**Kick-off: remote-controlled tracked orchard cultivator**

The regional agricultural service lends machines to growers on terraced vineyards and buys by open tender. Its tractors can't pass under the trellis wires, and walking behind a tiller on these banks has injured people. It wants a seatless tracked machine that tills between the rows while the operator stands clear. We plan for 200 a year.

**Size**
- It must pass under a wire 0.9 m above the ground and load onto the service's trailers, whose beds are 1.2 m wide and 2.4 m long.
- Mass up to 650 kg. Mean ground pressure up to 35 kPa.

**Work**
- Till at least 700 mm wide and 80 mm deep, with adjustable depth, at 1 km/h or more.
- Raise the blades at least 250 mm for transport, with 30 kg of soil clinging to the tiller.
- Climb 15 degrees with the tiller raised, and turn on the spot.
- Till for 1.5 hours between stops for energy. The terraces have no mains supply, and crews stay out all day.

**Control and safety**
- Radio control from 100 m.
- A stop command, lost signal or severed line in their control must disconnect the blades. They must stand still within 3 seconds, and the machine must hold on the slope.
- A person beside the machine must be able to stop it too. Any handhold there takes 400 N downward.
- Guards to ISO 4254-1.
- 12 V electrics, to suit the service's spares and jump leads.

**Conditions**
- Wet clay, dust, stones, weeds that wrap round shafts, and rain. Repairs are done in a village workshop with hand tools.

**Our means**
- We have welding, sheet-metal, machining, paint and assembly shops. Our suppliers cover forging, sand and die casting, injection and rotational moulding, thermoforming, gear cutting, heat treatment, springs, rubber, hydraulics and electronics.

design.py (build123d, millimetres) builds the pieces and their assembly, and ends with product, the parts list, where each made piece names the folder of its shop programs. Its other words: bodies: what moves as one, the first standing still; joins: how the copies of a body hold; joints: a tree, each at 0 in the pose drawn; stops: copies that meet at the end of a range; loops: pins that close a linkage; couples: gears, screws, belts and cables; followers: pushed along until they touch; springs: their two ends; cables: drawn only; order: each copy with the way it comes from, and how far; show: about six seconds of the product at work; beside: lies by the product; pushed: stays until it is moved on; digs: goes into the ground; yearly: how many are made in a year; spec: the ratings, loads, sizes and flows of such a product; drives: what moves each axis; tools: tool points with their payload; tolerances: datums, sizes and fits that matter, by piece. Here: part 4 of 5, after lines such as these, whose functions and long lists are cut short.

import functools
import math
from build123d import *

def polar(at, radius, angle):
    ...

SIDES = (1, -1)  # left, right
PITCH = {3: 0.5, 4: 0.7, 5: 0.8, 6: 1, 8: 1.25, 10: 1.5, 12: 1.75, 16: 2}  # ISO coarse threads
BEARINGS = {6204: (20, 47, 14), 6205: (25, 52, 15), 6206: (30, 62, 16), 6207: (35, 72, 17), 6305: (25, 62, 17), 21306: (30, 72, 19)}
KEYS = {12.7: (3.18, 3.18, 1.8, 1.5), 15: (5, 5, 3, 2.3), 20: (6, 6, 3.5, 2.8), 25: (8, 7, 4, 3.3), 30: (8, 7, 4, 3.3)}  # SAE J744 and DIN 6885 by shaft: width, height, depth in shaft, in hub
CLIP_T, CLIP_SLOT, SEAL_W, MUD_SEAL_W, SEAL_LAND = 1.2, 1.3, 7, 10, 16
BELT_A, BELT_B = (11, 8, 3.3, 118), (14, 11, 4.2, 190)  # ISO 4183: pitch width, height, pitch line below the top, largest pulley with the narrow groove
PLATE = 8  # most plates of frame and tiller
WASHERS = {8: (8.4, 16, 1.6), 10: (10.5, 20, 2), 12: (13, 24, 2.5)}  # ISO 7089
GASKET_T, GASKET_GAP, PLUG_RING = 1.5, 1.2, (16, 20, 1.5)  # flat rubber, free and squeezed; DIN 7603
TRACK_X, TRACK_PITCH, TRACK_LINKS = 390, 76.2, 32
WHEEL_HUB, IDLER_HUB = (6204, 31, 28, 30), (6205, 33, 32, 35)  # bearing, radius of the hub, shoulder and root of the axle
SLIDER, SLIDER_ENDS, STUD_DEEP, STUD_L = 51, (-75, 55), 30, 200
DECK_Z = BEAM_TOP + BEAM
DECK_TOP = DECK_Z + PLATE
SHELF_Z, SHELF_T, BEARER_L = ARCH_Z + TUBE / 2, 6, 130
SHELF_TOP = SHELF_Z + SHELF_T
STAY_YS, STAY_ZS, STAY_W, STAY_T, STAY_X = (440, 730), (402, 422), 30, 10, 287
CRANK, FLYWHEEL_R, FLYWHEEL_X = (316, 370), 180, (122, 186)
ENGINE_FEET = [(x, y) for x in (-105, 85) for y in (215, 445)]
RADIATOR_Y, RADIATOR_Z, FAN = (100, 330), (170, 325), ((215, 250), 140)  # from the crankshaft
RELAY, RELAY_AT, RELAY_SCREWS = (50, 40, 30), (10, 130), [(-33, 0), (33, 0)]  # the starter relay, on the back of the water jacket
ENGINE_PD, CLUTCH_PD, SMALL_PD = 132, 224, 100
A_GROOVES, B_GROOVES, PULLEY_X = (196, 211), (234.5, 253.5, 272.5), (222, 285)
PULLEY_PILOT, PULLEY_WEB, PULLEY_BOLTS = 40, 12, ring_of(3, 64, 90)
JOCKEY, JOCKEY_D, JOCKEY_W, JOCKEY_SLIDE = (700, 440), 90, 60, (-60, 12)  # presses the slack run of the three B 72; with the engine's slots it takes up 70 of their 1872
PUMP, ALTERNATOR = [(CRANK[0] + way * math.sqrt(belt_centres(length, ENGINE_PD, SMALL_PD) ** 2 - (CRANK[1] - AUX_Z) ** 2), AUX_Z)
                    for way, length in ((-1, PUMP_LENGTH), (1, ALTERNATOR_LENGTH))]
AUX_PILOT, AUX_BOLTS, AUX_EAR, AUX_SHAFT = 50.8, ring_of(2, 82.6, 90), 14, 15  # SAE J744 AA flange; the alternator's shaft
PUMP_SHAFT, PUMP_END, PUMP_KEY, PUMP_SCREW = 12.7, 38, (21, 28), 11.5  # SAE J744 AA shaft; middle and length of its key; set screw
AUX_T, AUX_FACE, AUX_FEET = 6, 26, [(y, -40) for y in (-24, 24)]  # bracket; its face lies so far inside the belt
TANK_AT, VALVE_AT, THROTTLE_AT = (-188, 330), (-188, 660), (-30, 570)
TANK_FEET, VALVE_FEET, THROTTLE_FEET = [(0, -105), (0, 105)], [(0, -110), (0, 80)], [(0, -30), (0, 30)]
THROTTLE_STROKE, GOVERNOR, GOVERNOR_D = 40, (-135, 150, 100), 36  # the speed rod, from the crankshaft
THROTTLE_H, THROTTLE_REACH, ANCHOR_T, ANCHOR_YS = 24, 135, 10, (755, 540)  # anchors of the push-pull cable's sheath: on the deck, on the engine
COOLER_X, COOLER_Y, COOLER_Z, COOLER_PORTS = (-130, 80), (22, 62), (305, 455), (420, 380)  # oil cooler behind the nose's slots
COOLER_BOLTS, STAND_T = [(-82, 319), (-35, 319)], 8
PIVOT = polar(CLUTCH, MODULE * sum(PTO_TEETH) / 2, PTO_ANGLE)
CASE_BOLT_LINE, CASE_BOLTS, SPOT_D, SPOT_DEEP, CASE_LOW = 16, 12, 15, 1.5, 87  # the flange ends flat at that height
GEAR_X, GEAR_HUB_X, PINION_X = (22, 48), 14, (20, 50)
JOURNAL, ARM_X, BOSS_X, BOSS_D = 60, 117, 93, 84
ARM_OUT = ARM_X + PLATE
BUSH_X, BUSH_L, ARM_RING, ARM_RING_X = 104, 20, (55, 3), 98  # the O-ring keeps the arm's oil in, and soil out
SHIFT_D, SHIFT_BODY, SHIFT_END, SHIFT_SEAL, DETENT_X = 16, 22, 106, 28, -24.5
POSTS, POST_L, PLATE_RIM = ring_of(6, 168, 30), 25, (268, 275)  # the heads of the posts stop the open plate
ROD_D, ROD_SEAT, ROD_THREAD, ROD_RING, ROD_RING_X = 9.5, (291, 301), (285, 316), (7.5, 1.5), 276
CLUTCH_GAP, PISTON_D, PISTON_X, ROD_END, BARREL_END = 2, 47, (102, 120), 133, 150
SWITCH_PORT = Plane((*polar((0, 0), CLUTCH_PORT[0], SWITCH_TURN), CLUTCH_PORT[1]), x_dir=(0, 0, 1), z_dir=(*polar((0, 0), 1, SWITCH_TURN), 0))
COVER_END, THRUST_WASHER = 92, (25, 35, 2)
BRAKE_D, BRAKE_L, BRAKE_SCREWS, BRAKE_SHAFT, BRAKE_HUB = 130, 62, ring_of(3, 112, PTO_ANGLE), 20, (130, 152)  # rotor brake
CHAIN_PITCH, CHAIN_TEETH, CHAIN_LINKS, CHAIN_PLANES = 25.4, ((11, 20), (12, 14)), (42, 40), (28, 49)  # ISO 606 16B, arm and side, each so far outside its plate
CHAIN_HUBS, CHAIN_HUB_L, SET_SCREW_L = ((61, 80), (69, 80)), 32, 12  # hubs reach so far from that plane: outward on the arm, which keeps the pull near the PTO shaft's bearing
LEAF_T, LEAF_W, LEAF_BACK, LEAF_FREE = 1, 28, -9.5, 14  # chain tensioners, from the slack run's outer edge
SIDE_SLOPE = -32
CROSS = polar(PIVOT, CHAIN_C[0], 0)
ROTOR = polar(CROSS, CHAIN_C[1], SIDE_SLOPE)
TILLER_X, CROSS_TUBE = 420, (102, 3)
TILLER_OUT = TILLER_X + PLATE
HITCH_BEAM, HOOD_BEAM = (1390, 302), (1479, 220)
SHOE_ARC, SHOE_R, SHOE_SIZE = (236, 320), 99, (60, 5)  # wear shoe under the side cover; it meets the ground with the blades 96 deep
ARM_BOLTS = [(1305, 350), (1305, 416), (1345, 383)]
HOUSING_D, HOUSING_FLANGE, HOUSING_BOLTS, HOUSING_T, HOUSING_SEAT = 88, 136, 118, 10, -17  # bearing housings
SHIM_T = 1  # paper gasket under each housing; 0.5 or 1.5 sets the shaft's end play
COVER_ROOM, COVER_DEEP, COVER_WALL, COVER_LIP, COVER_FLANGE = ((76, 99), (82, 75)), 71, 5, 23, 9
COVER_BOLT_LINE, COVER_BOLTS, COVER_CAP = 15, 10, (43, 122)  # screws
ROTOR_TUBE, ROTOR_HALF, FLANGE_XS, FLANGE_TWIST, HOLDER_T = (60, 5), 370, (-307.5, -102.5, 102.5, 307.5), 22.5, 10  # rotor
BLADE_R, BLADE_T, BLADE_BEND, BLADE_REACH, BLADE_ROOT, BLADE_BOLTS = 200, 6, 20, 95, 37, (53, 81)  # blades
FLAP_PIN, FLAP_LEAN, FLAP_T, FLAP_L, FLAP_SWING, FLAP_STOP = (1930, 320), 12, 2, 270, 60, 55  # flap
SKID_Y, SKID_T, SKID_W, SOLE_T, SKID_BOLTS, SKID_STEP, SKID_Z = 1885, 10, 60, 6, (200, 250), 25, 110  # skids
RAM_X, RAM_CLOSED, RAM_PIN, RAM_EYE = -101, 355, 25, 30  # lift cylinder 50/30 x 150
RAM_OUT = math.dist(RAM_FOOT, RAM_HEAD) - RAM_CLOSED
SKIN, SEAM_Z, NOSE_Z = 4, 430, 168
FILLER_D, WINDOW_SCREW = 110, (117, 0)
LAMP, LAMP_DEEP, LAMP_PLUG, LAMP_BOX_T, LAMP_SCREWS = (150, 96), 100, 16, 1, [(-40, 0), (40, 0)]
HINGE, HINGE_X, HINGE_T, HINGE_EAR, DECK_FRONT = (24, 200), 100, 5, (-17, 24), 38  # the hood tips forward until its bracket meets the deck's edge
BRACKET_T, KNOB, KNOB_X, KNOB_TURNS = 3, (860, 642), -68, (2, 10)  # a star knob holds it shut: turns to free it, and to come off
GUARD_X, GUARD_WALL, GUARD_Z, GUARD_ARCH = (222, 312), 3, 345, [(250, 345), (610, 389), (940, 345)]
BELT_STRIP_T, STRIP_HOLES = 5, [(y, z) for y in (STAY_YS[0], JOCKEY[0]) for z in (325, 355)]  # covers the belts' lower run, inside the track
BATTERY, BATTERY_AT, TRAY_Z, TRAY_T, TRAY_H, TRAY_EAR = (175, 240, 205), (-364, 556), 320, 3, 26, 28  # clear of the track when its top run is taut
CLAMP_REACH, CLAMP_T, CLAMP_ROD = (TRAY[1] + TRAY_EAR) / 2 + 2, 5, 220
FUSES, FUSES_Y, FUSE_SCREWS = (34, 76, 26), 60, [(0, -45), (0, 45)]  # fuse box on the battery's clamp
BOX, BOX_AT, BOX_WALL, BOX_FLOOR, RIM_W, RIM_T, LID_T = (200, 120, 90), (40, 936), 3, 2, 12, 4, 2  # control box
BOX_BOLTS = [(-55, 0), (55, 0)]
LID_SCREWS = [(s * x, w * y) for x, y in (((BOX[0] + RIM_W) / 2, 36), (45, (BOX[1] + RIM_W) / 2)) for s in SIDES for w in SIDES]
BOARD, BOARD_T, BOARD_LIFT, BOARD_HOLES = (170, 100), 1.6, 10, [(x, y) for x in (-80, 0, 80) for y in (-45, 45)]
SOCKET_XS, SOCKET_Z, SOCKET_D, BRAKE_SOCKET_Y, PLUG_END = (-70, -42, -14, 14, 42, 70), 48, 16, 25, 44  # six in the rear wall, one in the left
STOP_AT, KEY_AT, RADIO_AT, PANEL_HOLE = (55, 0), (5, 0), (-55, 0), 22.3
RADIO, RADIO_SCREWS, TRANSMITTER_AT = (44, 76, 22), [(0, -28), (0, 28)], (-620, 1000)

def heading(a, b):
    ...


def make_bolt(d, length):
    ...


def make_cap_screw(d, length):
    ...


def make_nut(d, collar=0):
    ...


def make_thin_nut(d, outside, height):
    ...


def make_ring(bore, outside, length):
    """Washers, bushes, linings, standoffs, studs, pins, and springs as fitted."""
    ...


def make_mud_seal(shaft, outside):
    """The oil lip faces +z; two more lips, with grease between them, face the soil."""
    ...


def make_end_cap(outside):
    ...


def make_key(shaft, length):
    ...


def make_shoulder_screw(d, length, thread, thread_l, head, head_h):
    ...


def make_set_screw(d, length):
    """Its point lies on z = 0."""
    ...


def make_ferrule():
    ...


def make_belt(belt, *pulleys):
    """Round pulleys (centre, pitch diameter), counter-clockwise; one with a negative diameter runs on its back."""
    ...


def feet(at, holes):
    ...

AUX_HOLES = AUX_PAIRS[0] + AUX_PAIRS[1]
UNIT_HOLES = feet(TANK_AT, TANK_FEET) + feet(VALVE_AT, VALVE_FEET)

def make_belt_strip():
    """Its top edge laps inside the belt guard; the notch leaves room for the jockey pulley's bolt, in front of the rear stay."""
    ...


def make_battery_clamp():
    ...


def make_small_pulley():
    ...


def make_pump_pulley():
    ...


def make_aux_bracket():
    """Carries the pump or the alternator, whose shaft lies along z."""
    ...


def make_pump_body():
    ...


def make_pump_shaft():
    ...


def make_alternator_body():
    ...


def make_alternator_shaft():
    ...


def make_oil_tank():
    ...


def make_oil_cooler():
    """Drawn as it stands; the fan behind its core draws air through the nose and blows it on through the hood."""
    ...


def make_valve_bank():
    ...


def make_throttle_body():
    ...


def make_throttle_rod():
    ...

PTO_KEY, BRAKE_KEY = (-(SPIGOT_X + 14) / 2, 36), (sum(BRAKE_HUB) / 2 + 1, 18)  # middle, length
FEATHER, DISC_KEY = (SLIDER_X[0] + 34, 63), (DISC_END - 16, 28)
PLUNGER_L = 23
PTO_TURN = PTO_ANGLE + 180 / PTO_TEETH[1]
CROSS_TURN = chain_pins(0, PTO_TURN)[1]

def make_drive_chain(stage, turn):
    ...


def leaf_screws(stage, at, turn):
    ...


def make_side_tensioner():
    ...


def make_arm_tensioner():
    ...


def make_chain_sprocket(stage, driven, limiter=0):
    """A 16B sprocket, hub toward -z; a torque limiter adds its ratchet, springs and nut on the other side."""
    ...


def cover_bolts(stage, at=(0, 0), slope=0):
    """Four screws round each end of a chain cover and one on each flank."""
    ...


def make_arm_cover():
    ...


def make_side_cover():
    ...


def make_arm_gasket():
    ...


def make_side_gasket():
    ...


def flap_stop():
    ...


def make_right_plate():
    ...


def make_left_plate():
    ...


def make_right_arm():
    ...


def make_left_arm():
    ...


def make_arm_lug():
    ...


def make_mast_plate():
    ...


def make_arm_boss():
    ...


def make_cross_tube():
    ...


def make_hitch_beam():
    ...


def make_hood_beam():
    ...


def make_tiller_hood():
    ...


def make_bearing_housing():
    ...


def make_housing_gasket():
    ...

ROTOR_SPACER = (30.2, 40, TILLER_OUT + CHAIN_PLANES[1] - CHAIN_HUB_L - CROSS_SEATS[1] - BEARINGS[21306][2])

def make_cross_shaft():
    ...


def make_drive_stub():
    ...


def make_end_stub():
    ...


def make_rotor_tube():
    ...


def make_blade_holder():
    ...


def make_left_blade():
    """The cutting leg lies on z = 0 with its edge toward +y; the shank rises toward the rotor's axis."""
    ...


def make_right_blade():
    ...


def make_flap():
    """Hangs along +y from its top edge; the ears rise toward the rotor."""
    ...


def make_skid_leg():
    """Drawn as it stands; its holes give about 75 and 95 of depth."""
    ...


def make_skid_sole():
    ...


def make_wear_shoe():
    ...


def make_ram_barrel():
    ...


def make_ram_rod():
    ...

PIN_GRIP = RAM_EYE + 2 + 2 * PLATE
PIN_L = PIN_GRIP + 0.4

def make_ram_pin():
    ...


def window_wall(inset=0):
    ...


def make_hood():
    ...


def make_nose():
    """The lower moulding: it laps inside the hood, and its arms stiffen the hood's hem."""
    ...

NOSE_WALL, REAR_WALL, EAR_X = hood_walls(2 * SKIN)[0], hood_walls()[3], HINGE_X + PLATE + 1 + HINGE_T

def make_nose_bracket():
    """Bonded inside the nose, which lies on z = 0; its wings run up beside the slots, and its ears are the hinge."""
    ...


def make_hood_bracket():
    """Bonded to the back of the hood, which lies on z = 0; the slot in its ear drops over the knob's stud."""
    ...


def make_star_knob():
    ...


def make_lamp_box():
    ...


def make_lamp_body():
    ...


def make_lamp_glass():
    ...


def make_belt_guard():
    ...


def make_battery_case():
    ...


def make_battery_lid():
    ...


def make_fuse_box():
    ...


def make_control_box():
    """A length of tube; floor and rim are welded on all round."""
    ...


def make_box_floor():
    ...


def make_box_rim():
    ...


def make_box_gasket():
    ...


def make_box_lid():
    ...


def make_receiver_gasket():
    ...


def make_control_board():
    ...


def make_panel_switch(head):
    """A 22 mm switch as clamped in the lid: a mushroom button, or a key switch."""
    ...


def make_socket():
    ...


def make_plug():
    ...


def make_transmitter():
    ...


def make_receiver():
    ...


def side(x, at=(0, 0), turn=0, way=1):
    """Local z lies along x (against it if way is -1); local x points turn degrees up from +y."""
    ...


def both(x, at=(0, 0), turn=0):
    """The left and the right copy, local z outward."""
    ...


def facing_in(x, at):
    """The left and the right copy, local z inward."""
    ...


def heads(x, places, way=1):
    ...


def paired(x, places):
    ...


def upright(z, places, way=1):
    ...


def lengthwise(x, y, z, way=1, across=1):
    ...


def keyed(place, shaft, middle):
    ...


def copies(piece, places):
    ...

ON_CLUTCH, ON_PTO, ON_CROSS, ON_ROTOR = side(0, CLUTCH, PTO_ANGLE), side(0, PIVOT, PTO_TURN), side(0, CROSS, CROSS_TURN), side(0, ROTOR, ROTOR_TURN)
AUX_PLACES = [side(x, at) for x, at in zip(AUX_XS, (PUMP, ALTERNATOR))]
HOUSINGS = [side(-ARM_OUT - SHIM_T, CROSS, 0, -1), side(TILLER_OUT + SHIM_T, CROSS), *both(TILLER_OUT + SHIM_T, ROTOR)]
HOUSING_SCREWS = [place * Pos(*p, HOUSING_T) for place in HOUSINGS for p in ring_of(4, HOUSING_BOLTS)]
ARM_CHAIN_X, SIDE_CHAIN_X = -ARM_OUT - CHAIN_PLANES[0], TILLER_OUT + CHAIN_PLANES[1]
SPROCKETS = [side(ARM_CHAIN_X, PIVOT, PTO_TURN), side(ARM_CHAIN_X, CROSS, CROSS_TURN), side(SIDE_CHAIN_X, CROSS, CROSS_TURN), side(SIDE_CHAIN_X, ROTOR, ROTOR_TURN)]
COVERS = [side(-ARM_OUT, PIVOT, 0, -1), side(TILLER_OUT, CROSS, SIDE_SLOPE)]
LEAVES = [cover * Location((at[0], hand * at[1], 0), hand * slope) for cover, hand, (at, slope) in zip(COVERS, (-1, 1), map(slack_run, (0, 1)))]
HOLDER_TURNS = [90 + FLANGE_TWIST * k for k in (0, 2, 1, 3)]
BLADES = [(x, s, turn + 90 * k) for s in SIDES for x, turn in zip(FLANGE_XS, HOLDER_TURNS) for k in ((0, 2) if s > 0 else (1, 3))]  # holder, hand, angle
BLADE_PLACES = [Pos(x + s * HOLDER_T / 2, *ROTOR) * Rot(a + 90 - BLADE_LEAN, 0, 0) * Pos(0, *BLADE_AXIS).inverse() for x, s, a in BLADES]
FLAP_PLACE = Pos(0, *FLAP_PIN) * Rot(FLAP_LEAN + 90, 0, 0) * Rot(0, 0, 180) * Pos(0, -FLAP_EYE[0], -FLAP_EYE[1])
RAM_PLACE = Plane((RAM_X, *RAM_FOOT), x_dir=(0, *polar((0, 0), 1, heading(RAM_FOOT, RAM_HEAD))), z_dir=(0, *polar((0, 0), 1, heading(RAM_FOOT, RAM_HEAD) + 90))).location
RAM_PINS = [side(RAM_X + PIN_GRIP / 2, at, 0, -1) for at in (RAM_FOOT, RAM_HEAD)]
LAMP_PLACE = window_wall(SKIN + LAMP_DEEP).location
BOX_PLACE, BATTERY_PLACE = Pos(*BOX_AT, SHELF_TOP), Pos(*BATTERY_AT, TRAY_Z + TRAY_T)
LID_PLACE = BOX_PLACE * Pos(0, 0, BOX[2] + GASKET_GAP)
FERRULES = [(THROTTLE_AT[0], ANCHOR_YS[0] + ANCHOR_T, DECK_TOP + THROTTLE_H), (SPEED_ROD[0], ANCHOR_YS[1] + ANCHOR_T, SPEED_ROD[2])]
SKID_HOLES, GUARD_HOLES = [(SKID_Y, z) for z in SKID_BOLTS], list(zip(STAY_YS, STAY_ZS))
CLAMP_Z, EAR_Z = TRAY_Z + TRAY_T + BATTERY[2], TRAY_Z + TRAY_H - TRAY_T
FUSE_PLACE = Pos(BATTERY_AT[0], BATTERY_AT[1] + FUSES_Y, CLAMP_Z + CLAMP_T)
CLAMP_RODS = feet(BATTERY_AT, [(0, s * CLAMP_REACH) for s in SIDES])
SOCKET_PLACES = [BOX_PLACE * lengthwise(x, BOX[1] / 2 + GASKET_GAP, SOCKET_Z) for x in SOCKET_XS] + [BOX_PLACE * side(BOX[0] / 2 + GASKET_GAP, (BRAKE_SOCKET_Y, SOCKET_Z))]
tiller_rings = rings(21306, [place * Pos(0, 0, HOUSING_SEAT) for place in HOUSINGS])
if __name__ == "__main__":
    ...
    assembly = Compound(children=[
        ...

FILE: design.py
        side(A_GROOVES[0], CRANK, heading(CRANK, PUMP)) * make_belt(BELT_A, ((0, 0), ENGINE_PD), ((math.dist(CRANK, PUMP), 0), SMALL_PD)),  # Pump belt-1
        side(A_GROOVES[1], CRANK, heading(CRANK, ALTERNATOR)) * make_belt(BELT_A, ((0, 0), ENGINE_PD), ((math.dist(CRANK, ALTERNATOR), 0), SMALL_PD)),  # Alternator belt-1
        *copies(make_aux_bracket(), AUX_PLACES),  # Auxiliary bracket
        *copies(make_bolt(8, 25), upright(DECK_TOP + AUX_T, AUX_HOLES)),  # Foot bolt
        *copies(make_ring(*WASHERS[8]), upright(DECK_Z, AUX_HOLES, -1)),  # Foot washer
        *copies(make_nut(8, 2.4), upright(DECK_Z - WASHERS[8][2], AUX_HOLES, -1)),  # Foot nut
        *copies(make_bolt(8, 20), upright(DECK_Z, UNIT_HOLES, -1)),  # Deck bolt
        AUX_PLACES[0] * make_pump_body(),  # Pump body-1
        AUX_PLACES[0] * make_pump_shaft(),  # Pump shaft-1
        *copies(make_bolt(10, 35), [AUX_PLACES[0] * Pos(*p, AUX_T) for p in AUX_BOLTS]),  # Pump bolt
        *copies(make_nut(10, 3), [AUX_PLACES[0] * place for place in upright(-AUX_EAR, AUX_BOLTS, -1)]),  # Pump nut
        keyed(AUX_PLACES[0], PUMP_SHAFT, PUMP_KEY[0]) * make_key(PUMP_SHAFT, PUMP_KEY[1]),  # Pump key-1
        AUX_PLACES[0] * Pos(0, 0, AUX_FACE) * make_pump_pulley(),  # Pump pulley-1
        keyed(AUX_PLACES[0], PUMP_SHAFT, PUMP_SCREW) * Pos(0, 0, KEYS[PUMP_SHAFT][1]) * make_set_screw(5, 10),  # Pump set screw-1
        AUX_PLACES[1] * make_alternator_body(),  # Alternator body-1
        AUX_PLACES[1] * make_alternator_shaft(),  # Alternator shaft-1
        *copies(make_bolt(10, 20), [AUX_PLACES[1] * Pos(*p, AUX_T) for p in AUX_BOLTS]),  # Auxiliary bolt
        keyed(AUX_PLACES[1], AUX_SHAFT, AUX_FACE - 3) * make_key(AUX_SHAFT, 20),  # Small pulley key-1
        AUX_PLACES[1] * Pos(0, 0, AUX_FACE) * make_small_pulley(),  # Small pulley-1
        AUX_PLACES[1] * Pos(0, 0, AUX_FACE + 10) * make_ring(6.6, 22, 2),  # Small pulley washer-1
        AUX_PLACES[1] * Pos(0, 0, AUX_FACE + 12) * make_bolt(6, 16),  # Small pulley bolt-1
        Pos(*TANK_AT, DECK_TOP) * make_oil_tank(),  # Oil tank-1
        Pos(0, 0, 0) * make_oil_cooler(),  # Oil cooler-1
        *copies(make_bolt(8, 20), [lengthwise(x, COOLER_Y[1] + STAND_T, z) for x, z in COOLER_BOLTS]),  # Cooler bolt
        Pos(*VALVE_AT, DECK_TOP) * make_valve_bank(),  # Valve bank-1
        Pos(*THROTTLE_AT, DECK_TOP) * make_throttle_body(),  # Throttle actuator body-1
        Pos(*THROTTLE_AT, DECK_TOP) * make_throttle_rod(),  # Throttle actuator rod-1
        *copies(make_ferrule(), [lengthwise(*at) for at in FERRULES]),  # Cable ferrule
        *copies(make_bolt(6, 16), upright(DECK_Z, feet(THROTTLE_AT, THROTTLE_FEET), -1)),  # Small deck bolt
        side(-ARM_OUT) * make_right_arm(),  # Right arm-1
        side(ARM_X) * make_left_arm(),  # Left arm-1
        *copies(make_arm_boss(), both(0, PIVOT)),  # Arm boss
        *copies(make_ring(JOURNAL, JOURNAL + 5.08, BUSH_L), both(BUSH_X, PIVOT)),  # Arm bush
        side(ARM_X - PLATE) * make_arm_lug(),  # Arm lug-1
        side(RAM_X + PIN_GRIP / 2 - PLATE) * make_mast_plate(),  # Mast plate-1
        *copies(make_bolt(12, 35), heads(ARM_OUT, ARM_BOLTS)),  # Arm bolt
        *copies(make_nut(12, 3.6), heads(ARM_X - PLATE, ARM_BOLTS, -1)),  # Arm nut
        side(-ARM_X, CROSS) * make_cross_tube(),  # Cross tube-1
        side(-ARM_X, HITCH_BEAM) * make_hitch_beam(),  # Hitch beam-1
        side(-TILLER_X, HOOD_BEAM) * make_hood_beam(),  # Hood beam-1
        Pos(0, 0, 0) * make_tiller_hood(),  # Tiller hood-1
        side(TILLER_X) * make_left_plate(),  # Left plate-1
        side(TILLER_OUT, ROTOR, SHOE_ARC[0]) * make_wear_shoe(),  # Wear shoe-1
        side(-TILLER_OUT) * make_right_plate(),  # Right plate-1
        *copies(make_housing_gasket(), [place * Pos(0, 0, -SHIM_T) for place in HOUSINGS]),  # Housing gasket
        *copies(make_bearing_housing(), HOUSINGS),  # Bearing housing
        *copies(make_bolt(8, 20), HOUSING_SCREWS),  # Housing bolt
        *tiller_rings[0],  # Tiller bearing inner
        *tiller_rings[1],  # Tiller bearing outer
        *copies(make_mud_seal(40, 72), [place * Pos(0, 0, HOUSING_SEAT - MUD_SEAL_W - 2) for place in HOUSINGS]),  # Tiller seal
        HOUSINGS[3] * Pos(0, 0, HOUSING_T - SEAL_W) * make_end_cap(62),  # Rotor cap-1
        ON_CROSS * make_cross_shaft(),  # Cross shaft-1
        side(-ROTOR_HALF, ROTOR) * make_rotor_tube(),  # Rotor tube-1
        ON_ROTOR * make_drive_stub(),  # Drive stub-1
        side(0, ROTOR, 0, -1) * make_end_stub(),  # End stub-1
        *copies(make_blade_holder(), [side(x - HOLDER_T / 2, ROTOR, turn) for x, turn in zip(FLANGE_XS, HOLDER_TURNS)]),  # Blade holder
        *copies(make_left_blade(), BLADE_PLACES[:8]),  # Left blade
        *copies(make_right_blade(), BLADE_PLACES[8:]),  # Right blade
        *copies(make_bolt(10, 30), [side(x + s * (HOLDER_T / 2 + BLADE_T), polar(ROTOR, r, a), a + 30, s) for x, s, a in BLADES for r in BLADE_BOLTS]),  # Blade bolt
        *copies(make_nut(10, 3), [side(x - s * HOLDER_T / 2, polar(ROTOR, r, a), a + 30, -s) for x, s, a in BLADES for r in BLADE_BOLTS]),  # Blade nut
        SPROCKETS[0] * make_chain_sprocket(0, 0),  # Small sprocket-1
        SPROCKETS[2] * make_chain_sprocket(1, 0, 56),  # Limiter sprocket-1
        SPROCKETS[1] * make_chain_sprocket(0, 1),  # Large sprocket-1
        SPROCKETS[3] * make_chain_sprocket(1, 1),  # Rotor sprocket-1
        side(SIDE_CHAIN_X - CHAIN_HUB_L, ROTOR, 0, -1) * make_ring(*ROTOR_SPACER),  # Rotor spacer-1
        SPROCKETS[3] * Pos(0, 0, 8) * make_ring(13.5, 44, 4),  # Rotor washer-1
        SPROCKETS[3] * Pos(0, 0, 12) * make_bolt(12, 25),  # Rotor bolt-1
        *copies(make_set_screw(8, SET_SCREW_L), [place * Plane((0, 15, -20), z_dir=(0, 1, 0)).location for place in SPROCKETS[:3]]),  # Sprocket set screw
        side(ARM_CHAIN_X, PIVOT) * make_drive_chain(0, PTO_TURN),  # Arm chain-1
        side(SIDE_CHAIN_X, CROSS, SIDE_SLOPE) * make_drive_chain(1, CROSS_TURN - SIDE_SLOPE),  # Side chain-1
        LEAVES[0] * make_arm_tensioner(),  # Arm tensioner-1
        LEAVES[1] * make_side_tensioner(),  # Side tensioner-1
        *copies(make_cap_screw(6, 10), heads(-ARM_OUT - LEAF_T, leaf_screws(0, PIVOT, 0), -1) + heads(TILLER_OUT + LEAF_T, leaf_screws(1, CROSS, SIDE_SLOPE))),  # Tensioner screw
        COVERS[0] * make_arm_gasket(),  # Arm gasket-1
        COVERS[1] * make_side_gasket(),  # Side gasket-1
        COVERS[0] * Pos(0, 0, GASKET_GAP) * make_arm_cover(),  # Arm cover-1
        COVERS[1] * Pos(0, 0, GASKET_GAP) * make_side_cover(),  # Side cover-1
        *copies(make_cap_screw(6, 16), [c * Pos(*p, GASKET_GAP + COVER_FLANGE - SPOT_DEEP) for k, c in enumerate(COVERS) for p in cover_bolts(k)]),  # Cover screw
        FLAP_PLACE * make_flap(),  # Flap-1
        *copies(make_shoulder_screw(10, 10, 8, 13, 16, 7), [side(s * TILLER_X, at, 0, -s) for s in SIDES for at in (FLAP_PIN, flap_stop())]),  # Flap screw
        *copies(make_thin_nut(8, 13, 4), paired(TILLER_OUT, (FLAP_PIN, flap_stop()))),  # Flap nut
        *copies(make_skid_leg(), [side(TILLER_OUT), side(-TILLER_OUT - SKID_T)]),  # Skid leg
        *copies(make_skid_sole(), [Pos(s * (TILLER_OUT + 1 + SKID_W / 2), SKID_Y, SKID_Z) for s in SIDES]),  # Skid sole
        *copies(make_ring(*WASHERS[10]), paired(TILLER_OUT + SKID_T, SKID_HOLES)),  # Skid washer
        *copies(make_bolt(10, 20), paired(TILLER_OUT + SKID_T + WASHERS[10][2], SKID_HOLES)),  # Skid bolt
        RAM_PLACE * make_ram_barrel(),  # Lift cylinder barrel-1
        RAM_PLACE * Pos(RAM_OUT, 0, 0) * make_ram_rod(),  # Lift cylinder rod-1
        *copies(make_ram_pin(), RAM_PINS),  # Cylinder pin
        *copies(make_ring(9, 32, 3), [place * Pos(0, 0, PIN_L) for place in RAM_PINS]),  # Pin washer
        *copies(make_bolt(8, 16), [place * Pos(0, 0, PIN_L + 3) for place in RAM_PINS]),  # Pin bolt
        Pos(0, 0, 0) * make_hood(),  # Hood-1
        Pos(0, 0, 0) * make_nose(),  # Nose-1
        NOSE_WALL.location * make_nose_bracket(),  # Nose bracket-1
        *copies(make_shoulder_screw(10, 10, 8, 13, 16, 7), both(HINGE_X + PLATE, HINGE)),  # Hinge screw
        *copies(make_thin_nut(8, 13, 4), facing_in(HINGE_X, HINGE)),  # Hinge nut
        REAR_WALL.location * make_hood_bracket(),  # Hood bracket-1
        side(KNOB_X - BRACKET_T, KNOB, 0, -1) * make_star_knob(),  # Hood knob-1
        window_wall().location * Pos(WINDOW_SCREW) * make_cap_screw(4, 12),  # Window screw-1
        window_wall(SKIN + LAMP_BOX_T).location * upright(0, [WINDOW_SCREW], -1)[0] * make_nut(4, 1.8),  # Window nut-1
        LAMP_PLACE * make_lamp_box(),  # Lamp box-1
        LAMP_PLACE * Pos(0, 0, LAMP_BOX_T) * make_lamp_body(),  # Headlamp body-1
        LAMP_PLACE * Pos(0, 0, LAMP_BOX_T) * make_lamp_glass(),  # Headlamp glass-1
        *copies(make_cap_screw(5, 10), [LAMP_PLACE * place for place in upright(0, LAMP_SCREWS, -1)]),  # Lamp screw
        side(STAY_X + STAY_T) * make_belt_strip(),  # Belt strip-1
        *copies(make_bolt(6, 16), heads(STAY_X + STAY_T + BELT_STRIP_T, STRIP_HOLES)),  # Strip bolt
        side(0) * make_belt_guard(),  # Belt guard-1
        *copies(make_ring(6.4, 12, GUARD_X[1] - GUARD_WALL - STAY_X - STAY_T), heads(STAY_X + STAY_T, GUARD_HOLES)),  # Guard spacer
        *copies(make_ring(6.4, 18, 1.6), heads(GUARD_X[1], GUARD_HOLES)),  # Guard washer
        *copies(make_bolt(6, 25), heads(GUARD_X[1] + 1.6, GUARD_HOLES)),  # Guard bolt
        BATTERY_PLACE * make_battery_case(),  # Battery case-1
        BATTERY_PLACE * make_battery_lid(),  # Battery lid-1
        Pos(*BATTERY_AT, CLAMP_Z) * make_battery_clamp(),  # Battery clamp-1
        *copies(make_ring(0, 8, CLAMP_ROD), upright(EAR_Z - 12, CLAMP_RODS)),  # Clamp rod
        *copies(make_nut(8, 2.4), upright(EAR_Z, CLAMP_RODS, -1) + upright(CLAMP_Z + CLAMP_T, CLAMP_RODS)),  # Clamp nut
        FUSE_PLACE * make_fuse_box(),  # Fuse box-1
        *copies(make_cap_screw(5, 10), [FUSE_PLACE * Pos(*p, 5.5) for p in FUSE_SCREWS]),  # Fuse box screw
        BOX_PLACE * make_control_box(),  # Control box-1
        BOX_PLACE * make_box_floor(),  # Box floor-1
        BOX_PLACE * Pos(0, 0, BOX[2] - RIM_T) * make_box_rim(),  # Box rim-1
        *copies(make_ring(0, 6, 16), upright(SHELF_TOP + BOX_FLOOR, feet(BOX_AT, BOX_BOLTS), -1)),  # Box stud
        *copies(make_nut(6, 1.8), upright(SHELF_Z, feet(BOX_AT, BOX_BOLTS), -1)),  # Box nut
        *copies(make_ring(3, 4.2, BOARD_LIFT), upright(SHELF_TOP, feet(BOX_AT, BOARD_HOLES))),  # Standoff
        BOX_PLACE * Pos(0, 0, BOARD_LIFT) * make_control_board(),  # Control board-1
        *copies(make_cap_screw(3, 6), upright(SHELF_TOP + BOARD_LIFT + BOARD_T, feet(BOX_AT, BOARD_HOLES))),  # Board screw
        *copies(make_ring(SOCKET_D, 22, GASKET_T), [place * Pos(0, 0, -GASKET_GAP) for place in SOCKET_PLACES]),  # Socket seal
        *copies(make_socket(), SOCKET_PLACES),  # Panel socket
        *copies(make_plug(), SOCKET_PLACES),  # Loom plug
        *copies(make_thin_nut(SOCKET_D, 22, 5), [place * Pos(0, 0, -GASKET_GAP - BOX_WALL - 5) for place in SOCKET_PLACES]),  # Socket nut
        BOX_PLACE * Pos(0, 0, BOX[2]) * make_box_gasket(),  # Box gasket-1
        LID_PLACE * make_box_lid(),  # Box lid-1
        *copies(make_cap_screw(4, 8), [LID_PLACE * p for p in upright(LID_T, LID_SCREWS) + upright(0, feet(RADIO_AT, RADIO_SCREWS), -1)]),  # Lid screw
        *copies(make_ring(22, 30, GASKET_T), [LID_PLACE * Pos(*at, LID_T) for at in (STOP_AT, KEY_AT)]),  # Switch seal
        LID_PLACE * Pos(*STOP_AT, LID_T + GASKET_GAP) * make_panel_switch(40),  # Stop button-1
        LID_PLACE * Pos(*KEY_AT, LID_T + GASKET_GAP) * make_panel_switch(0),  # Key switch-1
        *copies(make_thin_nut(22, 27, 6), [LID_PLACE * Pos(*at, -6) for at in (STOP_AT, KEY_AT)]),  # Switch nut
        LID_PLACE * Pos(*RADIO_AT, LID_T) * make_receiver_gasket(),  # Receiver gasket-1
        LID_PLACE * Pos(*RADIO_AT, LID_T + GASKET_GAP) * make_receiver(),  # Radio receiver-1
        Pos(*TRANSMITTER_AT, 0) * make_transmitter(),  # Radio transmitter-1
    ])


# ================================================================ Product
def n(name, *numbers):
    return [f"{name}-{k}" for k in numbers]


def span(name, first, last):
    return n(name, *range(first, last + 1))


def made(material, finish, *names, **more):
    return {name: {"folder": name.lower().replace(" ", "_"), "material": material, "finish": finish, **more} for name in names}


def bought(what, *names, material="steel", finish="zinc steel", **more):
    return {name: {"bought": what, "material": material, "finish": finish, **more} for name in names}


def standard(what, *names):
    return {name: {"bought": what} for name in names}


def thread(d, start, end, male=False, pitch=None):
    return {"male": male, "d": d, "pitch": pitch or PITCH[d], "from": list(start), "to": list(end)}


def tapped(d, places, z0, z1):
    return [thread(d, (*p, z0), (*p, z1)) for p in places]


def bearing(name, number):
    kind = f"spherical roller bearing {number}" if number == 21306 else f"ball bearing {number}-2RS"
    what = f"BEARING {number}" if number == 6204 else f"{kind}, {' x '.join(map(str, BEARINGS[number]))}"
    return bought(what, f"{name} bearing inner", f"{name} bearing outer", finish="steel")


def seal(shaft, outside, name):
    return bought(f"rotary shaft seal {shaft} x {outside} x 7, type A, nbr", name, material="rubber NBR", finish="black rubber")


def mud_seal(shaft, outside, name):
    return bought(f"triple-lip mud seal {shaft} x {outside} x {MUD_SEAL_W}, grease filled, nbr", name, material="rubber NBR", finish="black rubber")


def sprocket(name, stage, driven, more=""):
    holes = {} if stage and driven else {"threads": [thread(8, (0, CHAIN_HUBS[stage][driven] / 2, -20), (0, 15, -20))]}
    return bought(f"sprocket 16B-1, {CHAIN_TEETH[stage][driven]} teeth, spline ISO 14 6 x 26 x 30{more}", name, material="steel C45", finish="steel", **holes)


def key(shaft, length, *names):
    return bought(f"parallel key {'SAE J744' if shaft == PUMP_SHAFT else 'DIN6885 A'} {KEYS[shaft][0]} x {KEYS[shaft][1]} x {length}, steel C45", *names, material="steel C45", finish="bright steel")


BLACK, GREEN, GREY, WHITE = "#23262b paint", "#4fa58c paint", "#5a626c paint", "#f1f2ec paint"
ENGINE = "diesel motor, single cylinder, with radiator and fan, 12 kW at 2200 rpm, 12 V starter, fuel solenoid, oil pressure and water switches"
TRAVEL_MOTOR = "hydraulic orbital motor 125 cc with spring brake and its release port, SAE A flange, spline ISO 14 6 x 21 x 25, 140 bar"
GEAR_PUMP = "tandem hydraulic gear pump 2 x 3.2 cc, SAE AA flange and keyed shaft"
DYNAMO = "permanent-magnet alternator 14 V 35 A with regulator, flange mounted"
RAM = "pulling lift cylinder, single acting, bore 50, rod 30, stroke 150, side port and breather, 180 bar"
CLUTCH_CYLINDER = "hollow hydraulic cylinder, single acting, ring piston 47 / 20, stroke 6, M24 nose, ports G1/4 and M10 x 1, with thrust bearing"
ROTOR_BRAKE = "spring-applied brake 16 N m, 12 V 30 W, sealed, bore 20"
JOCKEY_UNIT = f"flat belt idler {JOCKEY_D} x {JOCKEY_W} on sealed ball races, spindle tapped M12"
THROTTLE = "electric linear actuator 12 V, 200 N, 20 mm/s, stroke 40"
PLUNGER = f"ball plunger M10 x {PLUNGER_L}, socket, steel, heavy spring 40 to 80 N, with locking patch"
HEADLAMP = "headlamp 12 V 35 W, 150 x 96"
STARTER_BATTERY = "lead-acid starter battery 12 V 45 Ah"

PIECES = {
    **made("mild steel S235", BLACK, "Track beam", "Beam cap", "Idler guide", "Front member", "Deck", "Arch post", "Cylinder lug", "Saddle", "Saddle cap", "Torque stay", "Front stay", "Rear stay",
           "Cable comb", "Cable anchor", "Cooler stand", "Tray post", "Battery tray", "Battery clamp", "Idler slider", "Tension plate", "Auxiliary bracket", "Shift handle", "Nose bracket", "Hood bracket",
           "Cooler gusset", "Hinge lug", "Hood catch", "Stay gusset", "Belly plate", "Wheel shield", "Idler shield", "Belt strip"),
    **made("mild steel S235", WHITE, "Side bar", "Button guard"), **made("structural steel S355", WHITE, "Bar bracket"),
    **made("mild steel S235", GREEN, "Right arm", "Left arm", "Arm lug", "Mast plate", "Arm boss", "Cross tube", "Hitch beam", "Hood beam", "Tiller hood", "Left plate", "Right plate", "Wear shoe", "Flap"),
    **made("structural steel S355", GREEN, "Skid leg", "Skid sole"),
    **made("structural steel S355", BLACK, "Cross member", "Arch bar", "Arch tie", "Shelf", "Shelf bearer", "Rotor tube", "Blade holder"),
    **made("alloy steel 42CrMo4", BLACK, "Wheel axle", "Idler axle", "Drive stub", "End stub"),
    **made("structural steel S355", "#a8946c paint", "Track shoe"),
    **made("wear steel 450 HB", GREY, "Track sprocket"),
    **made("cast iron", GREY, "Road wheel", "Left case", "Right case", "Axle housing", "Quill", "Engine pulley", "Clutch pulley"),
    **made("cast iron", BLACK, "Idler"),
    **made("cast iron", "blackened steel", "Small pulley", "Pump pulley", "Release cover", "Bearing housing", "Trunnion"),
    **made("cast iron", "blackened steel", "Pressure plate", threads=tapped(8, [(0, 0)], *ROD_SEAT)),
    **made("steel C45", "blackened steel", "Sprocket hub", "Shift rod", "Shift fork", "Clutch disc"),
    **made("steel C45", "blackened steel", "Pull rod", threads=[thread(8, (0, 0, ROD_THREAD[0] + 2.5), (0, 0, ROD_THREAD[1]), True), thread(8, (0, 0, 3.5 - PISTON_X[1]), (0, 0, -ROD_END), True)]),
    **made("alloy steel 42CrMo4", "steel", "Half shaft", "PTO shaft", "Clutch shaft", "Cross shaft"),
    **made("case-hardening steel 16MnCr5", "steel", "Final gear", "Motor pinion", "PTO wheel", "Sliding pinion"),
    **made("alloy steel 42CrMo4", "zinc steel", "Cylinder pin"),
    **made("alloy steel 42CrMo4", BLACK, "Left blade", "Right blade"),
    **made("cast iron", GREEN, "Arm cover", "Side cover"),
    **made("rubber NBR", "black rubber", "Arm gasket", "Side gasket", "Box gasket", "Receiver gasket"),
    **made("card", "card", "Housing gasket"),  # oil-proof gasket paper
    **made("spring steel", "steel", "Clutch spring", "Arm tensioner", "Side tensioner"),
    **made("galvanised steel DX51D", "zinc steel", "Heat shield"),
    **made("ASA", "#f1f2ec plastic", "Hood", "Belt guard"),
    **made("ASA", "#c4301f plastic", "Nose"),
    **made("steel DC01", BLACK, "Lamp box"),
    **made("mild steel S235", "light grey paint", "Control box", "Box floor", "Box rim", "Box lid"),
    **made("FR4", "green", "Control board"),
    **standard("ISO4017 M6x25", "Guard bolt"), **standard("ISO4017 M6x16", "Small pulley bolt", "Small deck bolt", "Strip bolt"),
    **standard("ISO4017 M8x16", "Pin bolt"), **standard("ISO4017 M8x20", "Pinion bolt", "Housing bolt", "Deck bolt", "Cooler bolt"), **standard("ISO4017 M8x25", "Foot bolt"),
    **standard("ISO4017 M10x20", "Tension plate bolt", "Auxiliary bolt", "Skid bolt"), **standard("ISO4017 M10x25", "Sprocket bolt"), **standard("ISO4017 M10x30", "Blade bolt"),
    **standard("ISO4017 M10x35", "Pump bolt"), **standard("ISO4017 M10x60", "Saddle bolt"),
    **standard("ISO4017 M12x25", "Shaft bolt", "Torque bolt", "Rotor bolt"), **standard("ISO4017 M12x30", "Engine bolt", "Jockey bolt"), **standard("ISO4017 M12x35", "Arm bolt"),
    **standard("ISO4762 M3x6", "Board screw"), **standard("ISO4762 M4x8", "Lid screw"), **standard("ISO4762 M5x10", "Lamp screw", "Fuse box screw", "Relay screw"),
    **standard("ISO4762 M4x12", "Window screw"), **standard("ISO10511 M4", "Window nut"), **standard("ISO4762 M6x70", "Brake screw"),
    **standard("ISO4762 M6x10", "Shield screw", "Tensioner screw"), **standard("ISO4762 M6x16", "Cover screw"), **standard("ISO4762 M8x20", "Case bolt"), **standard("ISO4762 M8x25", "Flange screw"),
    **standard("ISO4762 M10x25", "Axle housing screw"), **standard("ISO4762 M10x30", "Engine pulley screw"), **standard("ISO4762 M12x30", "Motor screw"),
    **standard("ISO7040 M6", "Box nut"), **standard("ISO7040 M8", "Clamp nut", "Foot nut", "Piston nut"), **standard("ISO7040 M10", "Blade nut", "Pump nut"), **standard("ISO7040 M12", "Arm nut"),
    **standard("ISO4032 M8", "Pull rod nut"), **standard("ISO4035 M8", "Flap nut", "Hinge nut"), **standard("ISO4032 M16", "Tension nut"), **standard("ISO4035 M16", "Tension lock nut"),
    **standard("ISO7089 M8", "Foot washer"), **standard("ISO7089 M10", "Skid washer"), **standard("ISO7089 M12", "Engine washer", "Torque washer", "Jockey washer"),
    **standard("ISO2338 8x20", "Case dowel"), **standard("STUD M6x16", "Box stud"), **standard("STANDOFF M3x10", "Standoff"),  # the standoffs are blind
    **standard("ORING {}x{}".format(*ARM_RING), "Trunnion O-ring"), **standard("ORING {}x{}".format(*ROD_RING), "Pull rod O-ring"),
    **bought(f"threaded stud M16 x {STUD_L}, with locking patch at one end", "Tension stud", threads=[thread(16, (0, 0, 0), (0, 0, STUD_L), True)]),
    **bought(f"threaded stud M8 x {CLAMP_ROD}", "Clamp rod", threads=[thread(8, (0, 0, 0), (0, 0, CLAMP_ROD), True)]),
    **bought(f"set screw M8 x {SET_SCREW_L}, cup point", "Sprocket set screw", threads=[thread(8, (0, 0, SET_SCREW_L), (0, 0, 0), True)]),
    **bought("set screw M5 x 10, cup point", "Pump set screw", threads=[thread(5, (0, 0, 10), (0, 0, 0), True)]),
    **bought("star knob DIN 6336, 40 across, stud M8 x 14", "Hood knob", material="bakelite", finish="black plastic", grams=35, threads=[thread(8, (0, 0, 0), (0, 0, -14), True)]),
    **bought("washer DIN 440 M12", "Shaft washer", "Rotor washer"), **bought("washer 9 x 32 x 3", "Pinion washer", "Pin washer"), **bought("washer DIN 440 M6", "Small pulley washer"),
    **bought("washer DIN 9021 M6", "Guard washer"), **bought("support washer DIN 988 {} x {} x {}".format(*THRUST_WASHER), "Support washer", material="spring steel", finish="steel"),
    **bought("spacer sleeve 6.4 x 12 x 12", "Guard spacer"), **bought("spacer sleeve {} x {} x {}".format(*ROTOR_SPACER), "Rotor spacer", finish="steel"),
    **bought("shoulder screw 10 x 25, M8, ISO 7379, 12.9", "Spring post", finish="blackened steel", threads=[thread(8, (0, 0, 0), (0, 0, -13), True)]),
    **bought("shoulder screw 10 x 10, M8, ISO 7379, 12.9", "Flap screw", "Hinge screw", finish="blackened steel", threads=[thread(8, (0, 0, 0), (0, 0, -13), True)]),
    **bought("screw plug DIN910 M16x1.5, steel, hexagon head 17", "Oil plug", threads=[thread(16, (0, 0, 0), (0, 0, -12), True, 1.5)]),
    **bought("breather plug M16x1.5, steel, hexagon 17", "Breather", threads=[thread(16, (0, 0, 0), (0, 0, -12), True, 1.5)]),
    **bought("flat sealing ring DIN 7603 16 x 20 x 1.5, copper, for M16", "Plug ring", material="copper", finish="copper"),

    **bought("shaft circlip DIN 471 20 x 1.2, groove 19 x 1.3", "Wheel circlip", material="spring steel", finish="blackened steel", flexible=True),
    **bought("shaft circlip DIN 471 25 x 1.2, groove 23.9 x 1.3", "Pulley circlip", "Idler circlip", material="spring steel", finish="blackened steel", flexible=True),
    **bought("slotted spring pin ISO 8752 4 x 36", "Fork pin", material="spring steel"), **bought("slotted spring pin ISO 8752 4 x 20", "Handle pin", material="spring steel"),
    **key(BRAKE_SHAFT, BRAKE_KEY[1], "Brake key"), **key(PUMP_SHAFT, PUMP_KEY[1], "Pump key"),
    **key(30, PTO_KEY[1], "PTO key"), **key(30, FEATHER[1], "Feather key"), **key(25, DISC_KEY[1], "Disc key"), **key(AUX_SHAFT, 20, "Small pulley key"),
    **bearing("Wheel", 6204), **bearing("Idler", 6205), **bearing("Clutch", 6205), **bearing("Thrust", 6305), **bearing("Case", 6206), **bearing("Axle", 6207), **bearing("Tiller", 21306),
    **seal(42, 62, "Axle seal"), **seal(30, 47, "Case seal"), **seal(50, 72, "Hub seal"), **seal(SHIFT_D, SHIFT_SEAL, "Rod seal"),
    **mud_seal(WHEEL_HUB[2], 47, "Wheel seal"), **mud_seal(IDLER_HUB[2], 52, "Idler seal"), **mud_seal(40, 72, "Tiller seal"),
    **bought("rubber-covered end cap 52 x 7", "Idler cap", material="rubber NBR", finish="#5a5e64 rubber"),
    **bought("rubber-covered end cap 47 x 7", "Wheel cap", "Barrel cap", material="rubber NBR", finish="#5a5e64 rubber"), **bought("rubber-covered end cap 62 x 7", "Rotor cap", material="rubber NBR", finish="black rubber"),
    **bought(f"wrapped composite bush 60 x 65 x {BUSH_L}", "Arm bush", material="mild steel strip with sintered bronze and PTFE lining", finish="bronze"),
    **bought("friction lining 146 x 92 x 3.5", "Clutch lining", material="bakelite", finish="brown plastic"),
    **bought(f"track roller chain, {TRACK_PITCH} pitch, {TRACK_LINKS} links with weld pads", "Track chain", material="structural steel S355", finish="#6b665c paint"),  # its pins and rollers are hardened
    **bought(f"roller chain 16B-1, simplex, {CHAIN_LINKS[0]} pitches", "Arm chain", finish="steel"), **bought(f"roller chain 16B-1, simplex, {CHAIN_LINKS[1]} pitches", "Side chain", finish="steel"),
    **sprocket("Small sprocket", 0, 0), **sprocket("Large sprocket", 0, 1), **sprocket("Rotor sprocket", 1, 1),
    **sprocket("Limiter sprocket", 1, 0, ", on a self-resetting ratchet torque limiter for oil baths, 380 N m"),
    **bought(JOCKEY_UNIT, "Jockey pulley", grams=600),
    **bought(JOCKEY_UNIT, "Jockey spindle", threads=tapped(12, [(0, 0)], STAY_X - B_GROOVES[1], STAY_X - B_GROOVES[1] - 24)),
    **bought(ROTOR_BRAKE, "Rotor brake body", finish=BLACK, grams=2500), **bought(ROTOR_BRAKE, "Rotor brake hub", finish="steel"),
    **bought("V-belt B, 17 x 11, inside length 1829", "Main belt", material="rubber", finish="black rubber", flexible=True),
    **bought("V-belt AX, cogged, 13 x 8, inside length 820", "Pump belt", material="rubber", finish="black rubber", flexible=True),
    **bought("V-belt AX, cogged, 13 x 8, inside length 900", "Alternator belt", material="rubber", finish="black rubber", flexible=True),
    **bought(ENGINE, "Engine block", material="cast iron", finish="#3a3e44 paint", grams=70000, threads=tapped(12, [(x, y - CRANK[0]) for x, y in ENGINE_FEET], DECK_TOP - CRANK[1], DECK_TOP - CRANK[1] + 26)
             + [thread(10, *[(GOVERNOR[0], ANCHOR_YS[1] - CRANK[0] + y, GOVERNOR[2]) for y in (ANCHOR_T, 0)], pitch=1)]
             + [thread(5, (x, RADIATOR_Y[1], z), (x, RADIATOR_Y[1] - 12, z)) for x, z in feet(RELAY_AT, RELAY_SCREWS)]),
    **bought(ENGINE, "Engine fuel tank", finish="#3a3e44 paint", grams=8000), **bought(ENGINE, "Engine fuel cap", material="PA6", finish="#34343a plastic", grams=120),
    **bought(ENGINE, "Engine air cleaner", finish="#3a3e44 paint", grams=1200), **bought(ENGINE, "Engine silencer", finish="#8a8d90 paint", grams=2300), **bought(ENGINE, "Engine speed rod"),
    **bought(ENGINE, "Engine crankshaft", material="cast iron", finish="#44474c paint", grams=30000, threads=tapped(10, PULLEY_BOLTS, FLYWHEEL_X[1], FLYWHEEL_X[1] - 22)),
    **bought(TRAVEL_MOTOR, "Travel motor body", material="cast iron", finish=BLACK, grams=6900),
    **bought(TRAVEL_MOTOR, "Travel motor shaft", finish="steel", grams=500, threads=tapped(8, [(0, 0)], PINION_X[0] + 1, PINION_X[0] + 21)),
    **bought(GEAR_PUMP, "Pump body", material="aluminium", finish="aluminium", grams=2400),
    **bought(GEAR_PUMP, "Pump shaft", finish="steel"),
    **bought(DYNAMO, "Alternator body", material="aluminium", finish="aluminium", grams=2900, threads=tapped(10, AUX_BOLTS, 0, -AUX_EAR - 2)),
    **bought(DYNAMO, "Alternator shaft", finish="steel", threads=tapped(6, [(0, 0)], AUX_FACE + 9, AUX_FACE - 9)),
    **bought("hydraulic oil tank 6 l with return filter and breather", "Oil tank", finish=BLACK, grams=8000, threads=tapped(8, TANK_FEET, 0, 16)),
    **bought("air-blast oil cooler 1.5 kW with fan 12 V 36 W and thermostat", "Oil cooler", material="aluminium", finish=BLACK, grams=2200,
             threads=[thread(8, (x, COOLER_Y[1], z), (x, COOLER_Y[1] - 18, z)) for x, z in COOLER_BOLTS]),
    **bought("hydraulic valve bank 12 V with hand overrides, relief 100 bar: two proportional travel sections with counterbalance valves and brake shuttles, "
             "a raise, hold and float section, and a clutch valve on a 28 bar pilot supply that vents without current", "Valve bank",
             material="aluminium", finish="#2b4a78 paint", grams=6500, threads=tapped(8, VALVE_FEET, 0, 16)),
    **bought(RAM, "Lift cylinder barrel", finish=BLACK, grams=3497), **bought(RAM, "Lift cylinder rod", finish="chrome", grams=2437),
    **bought(CLUTCH_CYLINDER, "Clutch cylinder barrel", finish="blackened steel", threads=[thread(24, (0, 0, COVER_END), (0, 0, COVER_END - 14), True, 1.5),
             thread(10, SWITCH_PORT.origin, SWITCH_PORT.origin - SWITCH_PORT.z_dir * 10, pitch=1)]),
    **bought("pressure switch M10 x 1, taper thread, closes on rising pressure, adjustable from 1 to 10 bar, 12 V 4 A, with sealed cap", "Pressure switch", grams=80,
             threads=[thread(10, (0, 0, 0), (0, 0, -9), True, 1)]),
    **bought(CLUTCH_CYLINDER, "Clutch cylinder piston", finish="chrome"),
    **bought(THROTTLE, "Throttle actuator body", material="aluminium", finish="aluminium", grams=420, threads=tapped(6, THROTTLE_FEET, 0, 11)),
    **bought(THROTTLE, "Throttle actuator rod", material="stainless steel", finish="chrome"),
    **bought(PLUNGER, "Ball plunger body", finish="blackened steel", threads=[thread(10, (0, 0, -PLUNGER_L), (0, 0, 0), True)]), **bought(PLUNGER, "Ball plunger ball", material="hardened steel", finish="steel"),
    **bought("starter relay 12 V 40 A with fuse, in a sealed socket with five-way plug", "Starter relay", material="PA6", finish="black plastic", grams=90),
    **bought("sheath ferrule M10 x 1 for a push-pull cable", "Cable ferrule", threads=[thread(10, (0, 0, 0), (0, 0, -ANCHOR_T), True, 1)]),
    **bought("split rubber grommet for a 16 mm hole, 16 x 12, 2 mm panel", "Grommet", material="rubber", finish="black rubber", flexible=True),
    **bought("rubber grip for 20 mm tube", "Handle grip", material="rubber", finish="#3b4048 rubber"),
    **bought("rubber sleeve for 34 mm tube", "Bar grip", material="rubber", finish="#6a4a50 rubber"),
    **bought("domed tube plug for 34 mm tube", "Bar plug", material="rubber", finish="white rubber"),
    **bought("cable grommet for 34 mm tube", "Bar grommet", material="rubber", finish="black rubber"),
    **bought("stop push button M12, 1 NC, 12 V 10 A, IP67", "Bar button", material="PA6", finish="grey plastic", threads=[thread(12, (0, 0, 0), (0, 0, -8), True, 1)]),
    **bought(HEADLAMP, "Headlamp body", material="aluminium", finish="#6d7075 paint", grams=380, threads=tapped(5, LAMP_SCREWS, 0, 11)), **bought(HEADLAMP, "Headlamp glass", material="glass", finish="#3c4046 clear"),
    **bought(STARTER_BATTERY, "Battery case", material="PP", finish="#8a96a8 plastic", grams=12000), **bought(STARTER_BATTERY, "Battery lid", material="PP", finish="#d9c53c plastic", grams=500),
    **bought("sealed fuse box with fuses 50 A, 20 A and 5 A and an earth bar", "Fuse box", material="PA6", finish="black plastic", grams=110),
    **bought("panel socket M16 x 1.5, IP67, keyed differently for each lead: 2 poles 20 A, 5 or 8 poles 8 A", "Panel socket", material="PA6", finish="black plastic",
             threads=[thread(SOCKET_D, (0, 0, start), (0, 0, end), True, 1.5) for start, end in ((0, -10), (4, 14))]),
    **bought("cable plug for that socket, with coupling nut and cord grip, the rotor brake's for two cords", "Loom plug", material="PA6", finish="black plastic", threads=[thread(SOCKET_D, (0, 0, 7), (0, 0, 14), False, 1.5)]),
    **bought("flat rubber seal 16 x 22 x 1.5", "Socket seal", material="rubber NBR", finish="black rubber"), **bought("flat rubber seal 22 x 30 x 1.5", "Switch seal", material="rubber NBR", finish="black rubber"),
    **bought("locknut M16 x 1.5", "Socket nut", material="PA6", finish="black plastic", threads=[thread(SOCKET_D, (0, 0, 0), (0, 0, 5), False, 1.5)]),
    **bought("latching emergency stop button 22 mm, 40 mm head, 2 NC, 10 A", "Stop button", material="PA6", finish="red plastic", threads=[thread(22, (0, 0, 0), (0, 0, -10), True, 1.5)]),
    **bought("key switch 22 mm, off, on and spring-return reset, 12 V 10 A", "Key switch", material="zinc", finish="chrome", grams=70, threads=[thread(22, (0, 0, 0), (0, 0, -10), True, 1.5)]),
    **bought("locknut M22 x 1.5", "Switch nut", material="PA6", finish="grey plastic", threads=[thread(22, (0, 0, 0), (0, 0, 6), False, 1.5)]),
    **bought("radio receiver 2.4 GHz, 5 V, serial output, with aerial; range 150 m", "Radio receiver", material="ABS", finish="black plastic", grams=70, threads=tapped(4, RADIO_SCREWS, 0, 8)),
    **bought("hand-held radio transmitter 2.4 GHz with its own cells: two sticks, three switches and a stop button", "Radio transmitter", material="ABS", finish="black plastic", grams=900),
}

HUB_NAMES = span("Road wheel", 1, 8) + n("Idler", 1, 2)
HUB_KINDS = [("Wheel", k) for k in range(1, 9)] + [("Idler", k) for k in (1, 2)]
HUB_PARTS = [[*n(f"{kind} bearing outer", 2 * k - 1, 2 * k), f"{kind} seal-{k}", f"{kind} cap-{k}"] for kind, k in HUB_KINDS]
HUB_BODIES = [f"{hand} {what}" for what in ("road wheel 1", "road wheel 2", "road wheel 3", "road wheel 4", "idler") for hand in ("left", "right")]
HANDS = ((1, 1, "left"), (2, -1, "right"))
TILLER_WELDMENT = ["Right arm-1", "Arm boss-2", "Cross tube-1", "Hitch beam-1", "Mast plate-1", "Arm lug-1", "Left plate-1", "Hood beam-1", "Tiller hood-1", "Right plate-1", "Wear shoe-1"]
BLADE_NAMES, SKID_NAMES = span("Left blade", 1, 8) + span("Right blade", 1, 8), n("Skid leg", 1, 2) + n("Skid sole", 1, 2)
SPROCKET_NAMES = ["Small sprocket-1", "Large sprocket-1", "Limiter sprocket-1", "Rotor sprocket-1"]
BODIES = {
    "frame": ["Deck-1"],
    **{body: [hub, *parts] for body, hub, parts in zip(HUB_BODIES, HUB_NAMES, HUB_PARTS)},
    **{f"{hand} track": [f"{name}-{k}" for name in ("Half shaft", "Final gear", "Sprocket hub", "Track sprocket")] + n("Axle bearing inner", 2 * k - 1, 2 * k)
       + n("Shaft washer", k, k + 2) + n("Shaft bolt", k, k + 2) + span("Sprocket bolt", 6 * k - 5, 6 * k) for k, _, hand in HANDS},
    **{f"{hand} motor": [f"{name}-{k}" for name in ("Travel motor shaft", "Motor pinion", "Pinion washer", "Pinion bolt")] for k, _, hand in HANDS},
    "crankshaft": ["Engine crankshaft-1", "Engine pulley-1", *span("Engine pulley screw", 1, 3)],
    "pump": ["Pump shaft-1", "Pump key-1", "Pump pulley-1", "Pump set screw-1"],
    "alternator": ["Alternator shaft-1", *[f"Small pulley{name}-1" for name in ("", " key", " washer", " bolt")]],
    "jockey pulley": ["Jockey pulley-1"],
    "clutch shaft": ["Clutch shaft-1", "Feather key-1", "Case bearing inner-3", "Thrust bearing inner-1", "Support washer-1", *n("Clutch bearing inner", 1, 2), *n("Clutch bearing outer", 1, 2), "Clutch pulley-1", "Pulley circlip-1",
                     "Disc key-1", "Clutch disc-1", *n("Clutch lining", 1, 2), *[name for what in ("Spring post", "Clutch spring") for name in span(what, 1, len(POSTS))]],
    "pressure plate": ["Pressure plate-1", "Pull rod-1", "Pull rod O-ring-1", "Pull rod nut-1", "Piston nut-1"],
    "clutch": ["Clutch cylinder piston-1"],
    "sliding pinion": ["Sliding pinion-1"],
    "tiller gear": ["Shift rod-1", "Shift fork-1", "Fork pin-1", "Shift handle-1", "Handle pin-1", "Handle grip-1"],
    "detent": ["Ball plunger ball-1"],
    "pto shaft": ["PTO shaft-1", "PTO wheel-1", "PTO key-1", "Brake key-1", "Rotor brake hub-1", *n("Case bearing inner", 1, 2), "Small sprocket-1", "Sprocket set screw-1"],
    "tiller": [*TILLER_WELDMENT, "Left arm-1", "Arm boss-1", *n("Arm bush", 1, 2), *span("Arm bolt", 1, 3), *span("Arm nut", 1, 3), *span("Bearing housing", 1, 4), *span("Housing bolt", 1, 16),
               *span("Tiller bearing outer", 1, 4), *span("Tiller seal", 1, 4), "Rotor cap-1", "Arm chain-1", "Side chain-1", "Arm gasket-1", "Side gasket-1", "Arm cover-1", "Side cover-1",
               *span("Cover screw", 1, 2 * COVER_BOLTS), *span("Oil plug", 3, 6), *span("Plug ring", 3, 6), "Arm tensioner-1", "Side tensioner-1", *SKID_NAMES, "Cylinder pin-2", "Pin washer-2", "Pin bolt-2",
               "Rotor brake body-1", *span("Brake screw", 1, 3),
               *[name for what in ("Housing gasket", "Tensioner screw", "Flap screw", "Flap nut", "Skid washer", "Skid bolt") for name in span(what, 1, 4)]],
    "cross shaft": ["Cross shaft-1", *n("Tiller bearing inner", 1, 2), "Large sprocket-1", "Limiter sprocket-1", *n("Sprocket set screw", 2, 3)],
    "rotor": ["Rotor tube-1", "Drive stub-1", "End stub-1", *span("Blade holder", 1, 4), *BLADE_NAMES, *span("Blade bolt", 1, 32), *span("Blade nut", 1, 32),
              *n("Tiller bearing inner", 3, 4), "Rotor sprocket-1", "Rotor spacer-1", "Rotor washer-1", "Rotor bolt-1"],
    "flap": ["Flap-1"],
    "cylinder barrel": ["Lift cylinder barrel-1"],
    "cylinder rod": ["Lift cylinder rod-1"],
    "throttle": ["Throttle actuator rod-1"],
    "governor": ["Engine speed rod-1"],
    "hood": ["Hood-1", "Nose-1", "Nose bracket-1", "Hood bracket-1", "Lamp box-1", "Headlamp body-1", "Headlamp glass-1", *n("Lamp screw", 1, 2), "Window screw-1", "Window nut-1"],
    "hood knob": ["Hood knob-1"],
}


def joined(how, first, *others):
    return [[first, other, how] for other in others]


def each(how, firsts, seconds):
    return [[a, b, how] for a, b in zip(firsts, seconds)]


# All welds are MIG fillets. Case joint, flanges, spigots and the threads that open into oil take anaerobic sealant, and every other screw without a lock nut
# takes threadlocker; only that on the turning shafts is listed
JOINS = [
    *[j for k, _, _ in HANDS for j in joined("weld", f"Track beam-{k}", f"Beam cap-{k}", f"Idler guide-{k}", f"Saddle-{k}", *n("Cross member", 1, 2), *n("Wheel axle", k, k + 2, k + 4, k + 6))],
    *joined("weld", "Front member-1", *n("Idler guide", 1, 2)), *joined("weld", "Deck-1", "Front member-1", *n("Cross member", 1, 2), *n("Arch post", 1, 2), "Arch tie-1", "Cable anchor-1", "Cable comb-3", "Cooler stand-1"),
    *joined("weld", "Arch bar-1", *n("Arch post", 1, 2), "Shelf-1", "Shelf bearer-1", "Arch tie-1", "Cable comb-1", *n("Cylinder lug", 1, 2)),
    *joined("weld", "Deck-1", "Cooler gusset-1", "Hinge lug-1"), ["Cooler gusset-1", "Cooler stand-1", "weld"], *joined("weld", "Belly plate-1", *n("Torque stay", 1, 2)),
    *joined("weld", "Stay gusset-1", "Rear stay-1", "Track beam-1"), *[[f"{kind} axle-{k}", f"{kind} shield-{k}", "weld"] for kind, k in HUB_KINDS], *each("weld", SKID_NAMES[:2], SKID_NAMES[2:]),
    *joined("weld", "Shelf-1", "Shelf bearer-1", "Hood catch-1"), ["Arch post-2", "Cable comb-2", "weld"], *joined("weld", "Cross member-2", *n("Torque stay", 1, 2)),
    *joined("weld", "Track beam-1", "Front stay-1", "Rear stay-1"), *joined("weld", "Track beam-2", *n("Tray post", 1, 2)), *joined("weld", "Battery tray-1", *n("Tray post", 1, 2)),
    *joined("weld", "Bar bracket-1", "Shelf-1", "Side bar-1"), ["Side bar-1", "Button guard-1", "weld"], *joined("press", "Side bar-1", "Bar grip-1", "Bar plug-1", "Bar grommet-1"),
    *each("weld", n("Idler slider", 1, 2), n("Idler axle", 1, 2)),
    *[j for hub, parts in zip(HUB_NAMES, HUB_PARTS) for j in joined("press", hub, *parts)],
    *[j for k, _, _ in HANDS for j in joined("weld", f"Track chain-{k}", *span("Track shoe", TRACK_LINKS * (k - 1) + 1, TRACK_LINKS * k))],
    *joined("press", "Left case-1", *n("Case dowel", 1, 2)),
    *[j for k, _, _ in HANDS for j in joined("press", f"Axle housing-{k}", f"Axle seal-{k}", f"Hub seal-{k}", *n("Axle bearing outer", 2 * k - 1, 2 * k))],
    *each("press", ["Left case-1", "Right case-1"], n("Rod seal", 1, 2)),
    *[j for k, housing in enumerate(["Trunnion-1", "Trunnion-2", "Quill-1"], 1) for j in joined("press", housing, f"Case seal-{k}", f"Case bearing outer-{k}")],
    ["Release cover-1", "Thrust bearing outer-1", "press"], *joined("press", "Clutch pulley-1", *n("Clutch bearing outer", 1, 2)),
    *joined("glue", "Clutch disc-1", *n("Clutch lining", 1, 2)), ["Clutch cylinder barrel-1", "Barrel cap-1", "press"],
    *each("glue", ["Drive stub-1", "Alternator shaft-1", *n("Travel motor shaft", 1, 2), *n("Half shaft", 1, 2, 1, 2)], ["Rotor bolt-1", "Small pulley bolt-1", *n("Pinion bolt", 1, 2), *span("Shaft bolt", 1, 4)]),
    *joined("press", "Shift rod-1", "Fork pin-1", "Handle pin-1"), ["Shift handle-1", "Handle grip-1", "press"],
    *joined("weld", "Right arm-1", "Arm boss-2", "Cross tube-1", "Hitch beam-1", "Hood beam-1"), ["Left arm-1", "Arm boss-1", "weld"], ["Left plate-1", "Wear shoe-1", "weld"],
    *joined("weld", "Cross tube-1", "Mast plate-1", "Arm lug-1", "Left plate-1"), *joined("weld", "Hitch beam-1", "Arm lug-1", "Left plate-1"),
